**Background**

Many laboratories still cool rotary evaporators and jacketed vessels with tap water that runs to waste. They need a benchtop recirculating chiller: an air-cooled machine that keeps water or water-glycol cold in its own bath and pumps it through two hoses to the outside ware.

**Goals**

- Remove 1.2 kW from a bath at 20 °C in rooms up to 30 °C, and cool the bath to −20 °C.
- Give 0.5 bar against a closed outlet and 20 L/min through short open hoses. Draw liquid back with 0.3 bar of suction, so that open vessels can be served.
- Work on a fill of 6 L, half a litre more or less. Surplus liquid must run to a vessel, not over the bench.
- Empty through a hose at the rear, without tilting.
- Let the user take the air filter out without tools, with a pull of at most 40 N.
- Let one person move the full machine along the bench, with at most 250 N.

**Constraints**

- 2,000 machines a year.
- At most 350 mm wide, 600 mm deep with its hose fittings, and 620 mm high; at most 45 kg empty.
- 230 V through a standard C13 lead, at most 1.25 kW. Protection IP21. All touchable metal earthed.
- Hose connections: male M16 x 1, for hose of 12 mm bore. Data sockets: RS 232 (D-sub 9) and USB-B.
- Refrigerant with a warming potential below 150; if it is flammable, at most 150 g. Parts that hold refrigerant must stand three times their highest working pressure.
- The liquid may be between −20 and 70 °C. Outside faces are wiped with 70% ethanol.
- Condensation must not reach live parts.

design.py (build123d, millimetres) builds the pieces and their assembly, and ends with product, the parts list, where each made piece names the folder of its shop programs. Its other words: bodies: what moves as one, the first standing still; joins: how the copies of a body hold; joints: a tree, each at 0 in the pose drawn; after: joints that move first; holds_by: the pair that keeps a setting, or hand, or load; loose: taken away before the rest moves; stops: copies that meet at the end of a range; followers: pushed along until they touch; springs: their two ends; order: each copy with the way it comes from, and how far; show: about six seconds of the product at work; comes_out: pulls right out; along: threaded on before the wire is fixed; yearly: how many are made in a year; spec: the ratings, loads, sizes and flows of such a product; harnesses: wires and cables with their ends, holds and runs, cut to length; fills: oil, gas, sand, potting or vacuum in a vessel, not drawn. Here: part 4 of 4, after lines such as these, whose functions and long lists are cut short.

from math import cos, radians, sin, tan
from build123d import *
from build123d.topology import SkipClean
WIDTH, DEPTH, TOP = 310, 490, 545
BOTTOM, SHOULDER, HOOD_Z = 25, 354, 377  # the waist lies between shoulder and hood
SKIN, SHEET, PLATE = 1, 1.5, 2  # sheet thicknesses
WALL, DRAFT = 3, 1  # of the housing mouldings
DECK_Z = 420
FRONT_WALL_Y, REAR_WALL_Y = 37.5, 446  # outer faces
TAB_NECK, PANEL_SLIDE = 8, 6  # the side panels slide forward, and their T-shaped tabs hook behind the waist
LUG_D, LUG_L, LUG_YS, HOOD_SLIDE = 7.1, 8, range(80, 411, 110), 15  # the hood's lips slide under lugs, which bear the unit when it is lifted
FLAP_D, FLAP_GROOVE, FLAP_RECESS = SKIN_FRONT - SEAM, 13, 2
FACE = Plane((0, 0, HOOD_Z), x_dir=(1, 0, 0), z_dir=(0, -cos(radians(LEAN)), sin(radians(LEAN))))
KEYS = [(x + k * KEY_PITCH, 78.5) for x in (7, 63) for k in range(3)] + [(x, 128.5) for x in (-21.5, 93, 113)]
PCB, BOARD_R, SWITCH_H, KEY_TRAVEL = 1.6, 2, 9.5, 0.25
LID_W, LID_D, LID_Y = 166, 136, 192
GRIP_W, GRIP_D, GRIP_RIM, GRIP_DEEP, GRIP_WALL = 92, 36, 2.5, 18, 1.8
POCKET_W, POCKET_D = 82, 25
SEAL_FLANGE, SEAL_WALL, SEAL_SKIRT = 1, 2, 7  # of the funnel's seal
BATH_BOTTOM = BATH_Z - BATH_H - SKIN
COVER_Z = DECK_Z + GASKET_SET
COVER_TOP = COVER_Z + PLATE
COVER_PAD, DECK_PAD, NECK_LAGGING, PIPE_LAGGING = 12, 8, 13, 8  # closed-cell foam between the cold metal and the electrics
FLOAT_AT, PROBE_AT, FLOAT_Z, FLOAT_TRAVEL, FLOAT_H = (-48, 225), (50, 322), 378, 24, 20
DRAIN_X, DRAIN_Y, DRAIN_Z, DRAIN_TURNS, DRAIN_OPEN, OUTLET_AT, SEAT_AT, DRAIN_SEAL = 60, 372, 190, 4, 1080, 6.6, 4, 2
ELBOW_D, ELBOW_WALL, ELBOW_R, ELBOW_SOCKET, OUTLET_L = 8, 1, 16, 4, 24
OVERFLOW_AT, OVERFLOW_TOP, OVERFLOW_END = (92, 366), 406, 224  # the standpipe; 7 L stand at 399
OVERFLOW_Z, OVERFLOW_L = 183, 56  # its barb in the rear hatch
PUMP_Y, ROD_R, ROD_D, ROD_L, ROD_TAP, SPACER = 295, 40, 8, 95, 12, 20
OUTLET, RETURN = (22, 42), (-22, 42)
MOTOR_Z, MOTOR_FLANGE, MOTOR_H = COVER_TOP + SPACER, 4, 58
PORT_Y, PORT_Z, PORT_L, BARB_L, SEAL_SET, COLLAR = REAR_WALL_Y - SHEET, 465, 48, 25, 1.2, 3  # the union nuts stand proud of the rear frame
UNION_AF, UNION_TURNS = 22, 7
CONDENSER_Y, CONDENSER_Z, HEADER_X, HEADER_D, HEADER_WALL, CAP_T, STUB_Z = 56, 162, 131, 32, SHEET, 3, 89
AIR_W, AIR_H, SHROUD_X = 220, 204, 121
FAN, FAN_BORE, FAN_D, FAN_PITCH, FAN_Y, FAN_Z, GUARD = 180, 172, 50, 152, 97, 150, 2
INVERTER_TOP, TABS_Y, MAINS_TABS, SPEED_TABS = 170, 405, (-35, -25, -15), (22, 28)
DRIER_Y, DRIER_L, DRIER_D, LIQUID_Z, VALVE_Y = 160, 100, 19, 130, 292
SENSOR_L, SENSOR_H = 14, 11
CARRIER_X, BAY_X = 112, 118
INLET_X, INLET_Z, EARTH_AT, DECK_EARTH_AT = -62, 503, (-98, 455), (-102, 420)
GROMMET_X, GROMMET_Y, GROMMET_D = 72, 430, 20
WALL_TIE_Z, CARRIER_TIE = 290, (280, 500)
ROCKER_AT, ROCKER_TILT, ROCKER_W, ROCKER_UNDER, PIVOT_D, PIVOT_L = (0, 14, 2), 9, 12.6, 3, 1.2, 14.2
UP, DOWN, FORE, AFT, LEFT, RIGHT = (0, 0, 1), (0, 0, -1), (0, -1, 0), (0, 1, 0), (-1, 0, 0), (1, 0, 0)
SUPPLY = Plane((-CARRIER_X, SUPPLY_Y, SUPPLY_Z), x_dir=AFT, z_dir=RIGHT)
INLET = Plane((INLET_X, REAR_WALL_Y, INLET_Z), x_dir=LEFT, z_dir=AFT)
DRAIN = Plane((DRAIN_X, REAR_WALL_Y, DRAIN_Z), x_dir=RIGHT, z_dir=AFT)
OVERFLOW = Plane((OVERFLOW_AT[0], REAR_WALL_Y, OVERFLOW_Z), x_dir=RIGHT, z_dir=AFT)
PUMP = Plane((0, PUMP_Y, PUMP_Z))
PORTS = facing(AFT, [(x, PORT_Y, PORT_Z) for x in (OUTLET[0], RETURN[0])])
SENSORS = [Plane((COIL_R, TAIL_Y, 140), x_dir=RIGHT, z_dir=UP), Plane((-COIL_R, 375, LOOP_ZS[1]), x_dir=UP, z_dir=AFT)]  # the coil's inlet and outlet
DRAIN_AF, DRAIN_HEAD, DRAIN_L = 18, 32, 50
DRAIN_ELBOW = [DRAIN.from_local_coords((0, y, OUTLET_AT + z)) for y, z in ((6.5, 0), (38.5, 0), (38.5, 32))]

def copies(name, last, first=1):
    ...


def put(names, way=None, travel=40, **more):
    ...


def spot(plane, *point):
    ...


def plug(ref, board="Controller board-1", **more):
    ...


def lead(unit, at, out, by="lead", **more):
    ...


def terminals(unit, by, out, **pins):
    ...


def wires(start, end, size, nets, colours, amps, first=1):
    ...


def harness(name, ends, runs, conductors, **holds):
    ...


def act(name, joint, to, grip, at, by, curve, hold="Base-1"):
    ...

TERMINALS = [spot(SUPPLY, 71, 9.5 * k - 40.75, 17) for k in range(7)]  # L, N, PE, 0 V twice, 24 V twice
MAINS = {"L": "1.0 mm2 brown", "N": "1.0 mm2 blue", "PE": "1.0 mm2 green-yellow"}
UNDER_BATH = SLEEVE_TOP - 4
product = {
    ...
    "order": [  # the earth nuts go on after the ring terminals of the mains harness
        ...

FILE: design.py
        put("@drain valve", AFT, 60),
        put("Overflow nut-1", path=[[0, -26, 0], [120, 0, 0]]), put("@overflow hose", path=[[0, 0, -22], [25, 0, 0], [0, -14, 0], [80, 0, 0]]),
        put("Overflow outlet-1", AFT, 60), put("Drain sleeve-1", in_place="wound"),

        put("Deck pad-1", UP), put("Cover gasket-1", UP), put(copies("Gasket spacer", 16, 11), UP), put("@pump", UP, 160), put(copies("Cover screw", 6), UP, 20),
        put("@supply", UP, 130), put("@controller", UP, 130), put(copies("Carrier screw", 5), UP),
        put(copies("Port bush", 2), AFT, 70), put("@back panel", AFT, 90), put(copies("Deck screw", 4, 3), UP), put(copies("Port bush", 4, 3), AFT, 60),
        put(copies("Port nut", 2), AFT, 50), put("Earth strap-1", AFT, 50), put("Earth washer-5", AFT), put("Strap screw-1", AFT), put(copies("Port nut", 4, 3), AFT, 50), put("@barb 1", AFT), put("@barb 2", AFT), put(copies("Union nut", 2), AFT),
        put("@hood", path=[[0, -HOOD_SLIDE, 0], [0, 0, 190]]), put(copies("Earth washer", 4, 3), AFT), put(copies("Hood screw", 2), AFT),
        put("Funnel seal-1", UP, 20), put("Rear frame-1", AFT, 50), put(copies("Frame screw", 4), AFT),
        *[put(f"Side panel-{k}", path=[[0, PANEL_SLIDE, 0], [x, 0, 0]]) for k, x in ((1, -40), (2, 40))], put(copies("Panel screw", 4), DOWN),
        put("Rear grille-1", AFT, 50), put(copies("Grille screw", 4), AFT), put("@filter", FORE), put("@flap", FORE, 50), put("@lid", UP),
    ],
    "show": [
        {"move": {"lid": 60}, "seconds": 0.8}, {"move": {"float": 15}, "seconds": 0.5}, {"move": {"lid": 0}, "seconds": 0.7},
        {"move": {"rocker": 2 * ROCKER_TILT, "key 7": KEY_TRAVEL}, "light": True, "seconds": 0.5},
        {"move": {"pump": 2160, "fan": 1440}, "light": True, "seconds": 2, "steady": True},
        {"move": {"flap": 120}, "seconds": 0.8}, {"move": {"flap": 0}, "seconds": 0.7},
    ],
    "fills": [{"in": "Bath-1", "of": "water", "litres": 6}],
    "harnesses": [
        harness("Earth", {"inlet": lead("Mains inlet-1", spot(INLET, 0, -12, -24), FORE, "spade 4.8"),  # alone under the stud's first nut
                          "stud": lead("Earth stud-1", (EARTH_AT[0], PORT_Y - 0.5, EARTH_AT[1]), UP, "ring M4", row=FORE)},
                [["inlet", 95, [-70, 396, 484], [-82, 422, 490], "stud"]], [["PE", "inlet.1", "stud.1", MAINS["PE"]]]),
        harness("Mains", {"inlet": terminals("Mains inlet-1", "spade 4.8", FORE, L=spot(INLET, -7, 12, -24), N=spot(INLET, 7, 12, -24)),
                          "stud": lead("Earth stud-1", (EARTH_AT[0], PORT_Y - 4.5, EARTH_AT[1]), RIGHT, "ring M4", row=FORE),
                          "deck": lead("Earth stud-2", (*DECK_EARTH_AT, DECK_Z + 0.5), LEFT, "ring M4", row=UP),
                          "supply": terminals("Power supply-1", "fork", AFT, **dict(zip(MAINS, TERMINALS))),
                          "inverter": terminals("Compressor-1", "spade 6.3", UP, **{net: [x, TABS_Y, INVERTER_TOP] for x, net in zip(MAINS_TABS, MAINS)})},
                [["inlet", 110, [-62, 385, 500], [-66, 400, 462], "fork"], ["stud", 28, "fork"], ["fork", 33, "supply"], ["deck", 90, [-126, 428, 436], [-100, 430, 442], "fork"],
                 ["fork", 165, [-GROMMET_X, GROMMET_Y, DECK_Z], "tie", 205, [-70, 432, 195], [-58, 418, 182], [-42, 408, 212], "inverter"]],  # with a drip loop
                [*[[net, f"inlet.{net}", f"supply.{net}", MAINS[net], 5] for net in ("L", "N")],
                 *[[net, f"supply.{net}", f"inverter.{net}", MAINS[net], 4.2] for net in ("L", "N")],
                 *[["PE", a, b, MAINS["PE"]] for a, b in (("stud.1", "inverter.PE"), ("stud.1", "deck.1"), ("deck.1", "supply.PE"))]],
                fork={"at": [-GROMMET_X, 424, 446], "along": DOWN}, tie={"tie": "Rear wall-1", "at": [-GROMMET_X, PORT_Y - 3, WALL_TIE_Z], "along": DOWN}),
        harness("24 V", {"supply": terminals("Power supply-1", "fork", AFT, plus=TERMINALS[6], minus=TERMINALS[4]), "board": plug("J1")},
                [{"via": ["supply", 75, [-88, 412, 500], [-79, 394, 515], "pad", 230, [-30, 340, 515], [45, 338, 505], [68, 330, 455], "board"], "cover": "sleeve"}],
                [["VIN", "supply.plus", "board.1", "AWG18 red", 5.5], ["GND", "supply.minus", "board.2", "AWG18 black", 5.5]],
                pad={"by": "tape", "on": "Power supply-1", "at": spot(SUPPLY, 50, 37, 33), "along": FORE}),
        harness("Pump", {"board": plug("J2"), "motor": lead("Pump motor-1", (0, PUMP_Y + 30, MOTOR_Z + 45), AFT)}, [["board", 130, [60, 362, 455], [30, 358, 486], "motor"]],
                wires("board", "motor", "AWG18", "+24V GND", "red black", 3.8) + [["PUMP_PWM", "board.3", "motor.3", "AWG22 blue"], ["PUMP_TACH", "board.4", "motor.4", "AWG22 yellow"]]),
        harness("Machine room", {"fans": plug("J3", fitted_in_place=True), "board": plug("J4", fitted_in_place=True),
                                 "inverter": terminals("Compressor-1", "spade 2.8", UP, **{str(k): [x, TABS_Y, INVERTER_TOP] for k, x in enumerate(SPEED_TABS, 1)}),
                                 "valve": lead("Expansion valve-1", (HEADER_X, VALVE_Y + 18, LIQUID_Z + 35), AFT),
                                 "switch": lead("Pressure switch-1", (HEADER_X, DRIER_Y + 30, LIQUID_Z + 60), UP),
                                 "fan": lead("Fan frame-1", (FAN / 2, FAN_Y + FAN_D - 10, FAN_Z + 60), RIGHT),
                                 **{f"coil {end}": lead(f"Pipe sensor-{k + 1}", spot(SENSORS[k], SENSOR_H, 0, 0), list(SENSORS[k].x_dir)) for k, end in enumerate(("in", "out"))}},
                [["fans", 60, "fork"], ["board", 32, "fork"], {"via": ["fork", 160, [GROMMET_X, GROMMET_Y, DECK_Z], "tie"], "cover": "sleeve"}, ["tie", 190, [50, 430, 222], [34, 432, 190], [22, 420, 212], "inverter"],
                 {"via": ["tie", 140, [108, 425, 245], "rear"], "cover": "sleeve"}, ["rear", 110, "valve"], ["rear", 130, "front"], ["front", 85, "switch"], ["front", 120, [112, 160, 225], "fan"],
                 ["rear", 135, [118, 342, 185], "coil in"], ["tie", 150, [30, 428, 258], "left", 165, [-78, 400, 220], "coil out"]],
                wires("fans", "fan", "AWG24", "VFAN GND FAN_PWM FAN_TACH", "red black blue yellow", 1.3)
                + wires("board", "valve", "AWG26", "VAUX COIL1 COIL2 COIL3 COIL4", "grey orange red yellow black", 0.2)
                + wires("board", "switch", "AWG24", "VAUX HP_OK", "white white", 0.02, 6) + wires("board", "inverter", "AWG24", "INV_P INV_N", "violet black", 0.02, 8)
                + wires("board", "coil in", "AWG26", "T_IN GND", "green black", 0.01, 10) + wires("board", "coil out", "AWG26", "T_OUT GND", "brown black", 0.01, 12),
                fork={"at": [GROMMET_X, GROMMET_Y - 4, 440], "along": DOWN}, tie={"tie": "Rear wall-1", "at": [GROMMET_X, PORT_Y - 4, WALL_TIE_Z], "along": DOWN},
                left={"by": "tape", "on": "Bath jacket-1", "at": [-20, 417, 275], "along": LEFT},
                rear={"by": "tape", "on": "Bath jacket-1", "at": [112, 360, UNDER_BATH], "along": FORE},
                front={"by": "tape", "on": "Bath jacket-1", "at": [112, 235, UNDER_BATH], "along": FORE}),
        harness("Sensors", {"board": plug("J5"), "probe": lead("Temperature probe-1", (*PROBE_AT, COVER_TOP + 18), UP), "level": lead("Level stem-1", (*FLOAT_AT, COVER_Z + 12), UP)},
                [["board", 80, "probe"], ["board", 150, [62, 270, 470], "tape", 75, "level"]],
                wires("board", "probe", "AWG26", "FORCE_P RTD_P RTD_N FORCE_N", "red red white white", 0.01) + wires("board", "level", "AWG26", "LEVEL GND", "brown black", 0.01, 5),
                tape={"by": "tape", "on": "Cover pad-1", "at": [15, 240, COVER_TOP + COVER_PAD + 1.5], "along": LEFT}),
        harness("Display", {"board": plug("J6", keyed="the only PH housing"), "display": plug("J1", "Display board-1")},
                [["board", 65, "tie"], {"via": ["tie", 520, [100, 170, 465], [40, 105, 435], [-55, 95, 450], [-35, 90, 500], [50, 90, 495], "display"], "cover": "sleeve"}],  # the hood can be set aside
                wires("board", "display", "AWG26", "+3V3 GND SDA SCL", "red black white green", 0.25),
                tie={"tie": "Board carrier-1", "at": [CARRIER_X - 2, *CARRIER_TIE], "along": FORE}),
    ],
    "spec": {
        "size": [WIDTH, PORT_Y + PORT_L + BARB_L, TOP + SEAL_FLANGE + PLATE + GRIP_RIM],  # the hose barbs stand behind the cabinet's 490
        "grams": 37500, "volts": 230, "watts": 1100, "ip": 21, "rpm": 4600, "bar": 0.6, "range_c": [-30, 80],
        "mates": [["Pump port-1", "M16x1"]], "meets": ["water", "glycol", "ethanol"],
        "wetted": [c for count, names in (
            (1, ("Bath", "Funnel", "Filler neck", "Bath cover", "Overflow pipe", "Evaporator coil", "Level stem", "Level float", "Temperature probe", "Pump floor",
                 "Pump chamber", "Pump cover", "Pump top plate", "Pressure impeller", "Suction impeller", "Pump shaft", "Impeller nut, thread lock",
                 "Drain stub", "Drain hose", "Drain body", "Drain elbow", "Drain outlet", "Drain screw", "Drain seal", "Drain O-ring",
                 "Overflow hose", "Overflow outlet", "Seal housing", "Shaft seal")),
            (2, ("Pump pipe", "Pump port", "Port seal", "Hose barb")), (3, ("Pump rod", "Pump screw, thread lock", "Coil stay"))) for n in names for c in copies(n, count)],
        "loads": [{"joint": "pump", "newton_metres": 0.2}, {"in": "Evaporator coil-1", "bar": 21}, {"in": "Discharge line-1", "bar": 21}],
        "flows": [
            {"of": "water", "bar": 0.6, "in": spot(PUMP, 8, 0, 0.5), "out": [OUTLET[0], PORT_Y + PORT_L + BARB_L - 2, PORT_Z], "bore": 5},  # between the vanes; the barb has 10
            {"of": "water", "bar": 0.05, "in": [DRAIN_X, DRAIN_Y, BATH_BOTTOM - 2], "out": list(DRAIN_ELBOW[-1] + (0, OUTLET_L - ELBOW_SOCKET - 2, 0)), "open": {"drain": DRAIN_OPEN}, "shut": {"drain": 0}, "bore": 2.5},
            {"of": "water", "bar": 0.04, "in": [*OVERFLOW_AT, OVERFLOW_TOP - 2], "out": spot(OVERFLOW, 0, 0, OVERFLOW_L - 2), "bore": 10},
        ],
        "acts": [  # the curves are estimates from weights, squeezes, springs and the ratings of bought parts
            act("fitting nut", "union 1", 360 * UNION_TURNS, "Union nut-1", PORTS[0].position + (UNION_AF / 2, PORT_L, 0), [["Port seal-1", "Pump port-1"]],
                [[0, 600], [100, 30], [360 * UNION_TURNS, 20]]),
            {"act": "hose on barb", "mate": "hose 12", "from": 0, "to": 18, "grip": "Hose barb-1", "at": [OUTLET[0], PORT_Y + PORT_L + 20, PORT_Z], "hold": "Base-1",
             "by": ["rubber hose stretched over three barbs"], "curve": [[0, 0], [5, 25], [11, 40], [18, 55]], "source": "worked"},
            act("lift", "lid", 60, "Lid grip-1", (0, LID_Y - POCKET_D / 2, TOP + SEAL_FLANGE + SKIN), ["weight"], [[0, 0.7], [60, 0.7]]),
            act("mains switch", "rocker", 2 * ROCKER_TILT, "Mains rocker-1", spot(INLET, 7, 14, 5),
                [*copies("Rocker spring", 2), *[[f"Rocker plunger-{k}", f"Contact blade-{k}"] for k in (1, 2)]],
                [[0, 4.6], [3, 4.8], [6.7, 4.6], [11.3, -2.2], [17.5, -2.7], [2 * ROCKER_TILT, 3]]),
            act("key press", "key 7", KEY_TRAVEL, "Key button-7", spot(FACE, *KEYS[6], 0), ["snap dome of the bought switch", "bending of the foil's pad"],
                [[0, 0.7], [0.15, 3.3], [KEY_TRAVEL, 2.8]]),
            act("flap off", "flap", 120, "Front flap-1", (0, FLAP_D, BOTTOM + WALL / 2), copies("Flap magnet", 4), [[0, 34], [1, 9], [4, 2], [120, 0.5]]),
            act("filter out", "filter", 40, "Filter frame-1", (0, FRONT_WALL_Y - 8, CONDENSER_Z + AIR_H / 2 - 1), copies("Filter magnet", 2), [[0, 7], [1, 1.5], [4, 0.3], [40, 0.1]]),
            act("drain open", "drain", DRAIN_OPEN, "Drain screw-1", spot(DRAIN, 0, DRAIN_AF / 2, SEAT_AT + DRAIN_L - 5), [["Drain seal-1", "Drain body-1"], ["Drain O-ring-1", "Drain body-1"]],
                [[0, 150], [180, 40], [DRAIN_OPEN, 40]]),
        ],
    },
}
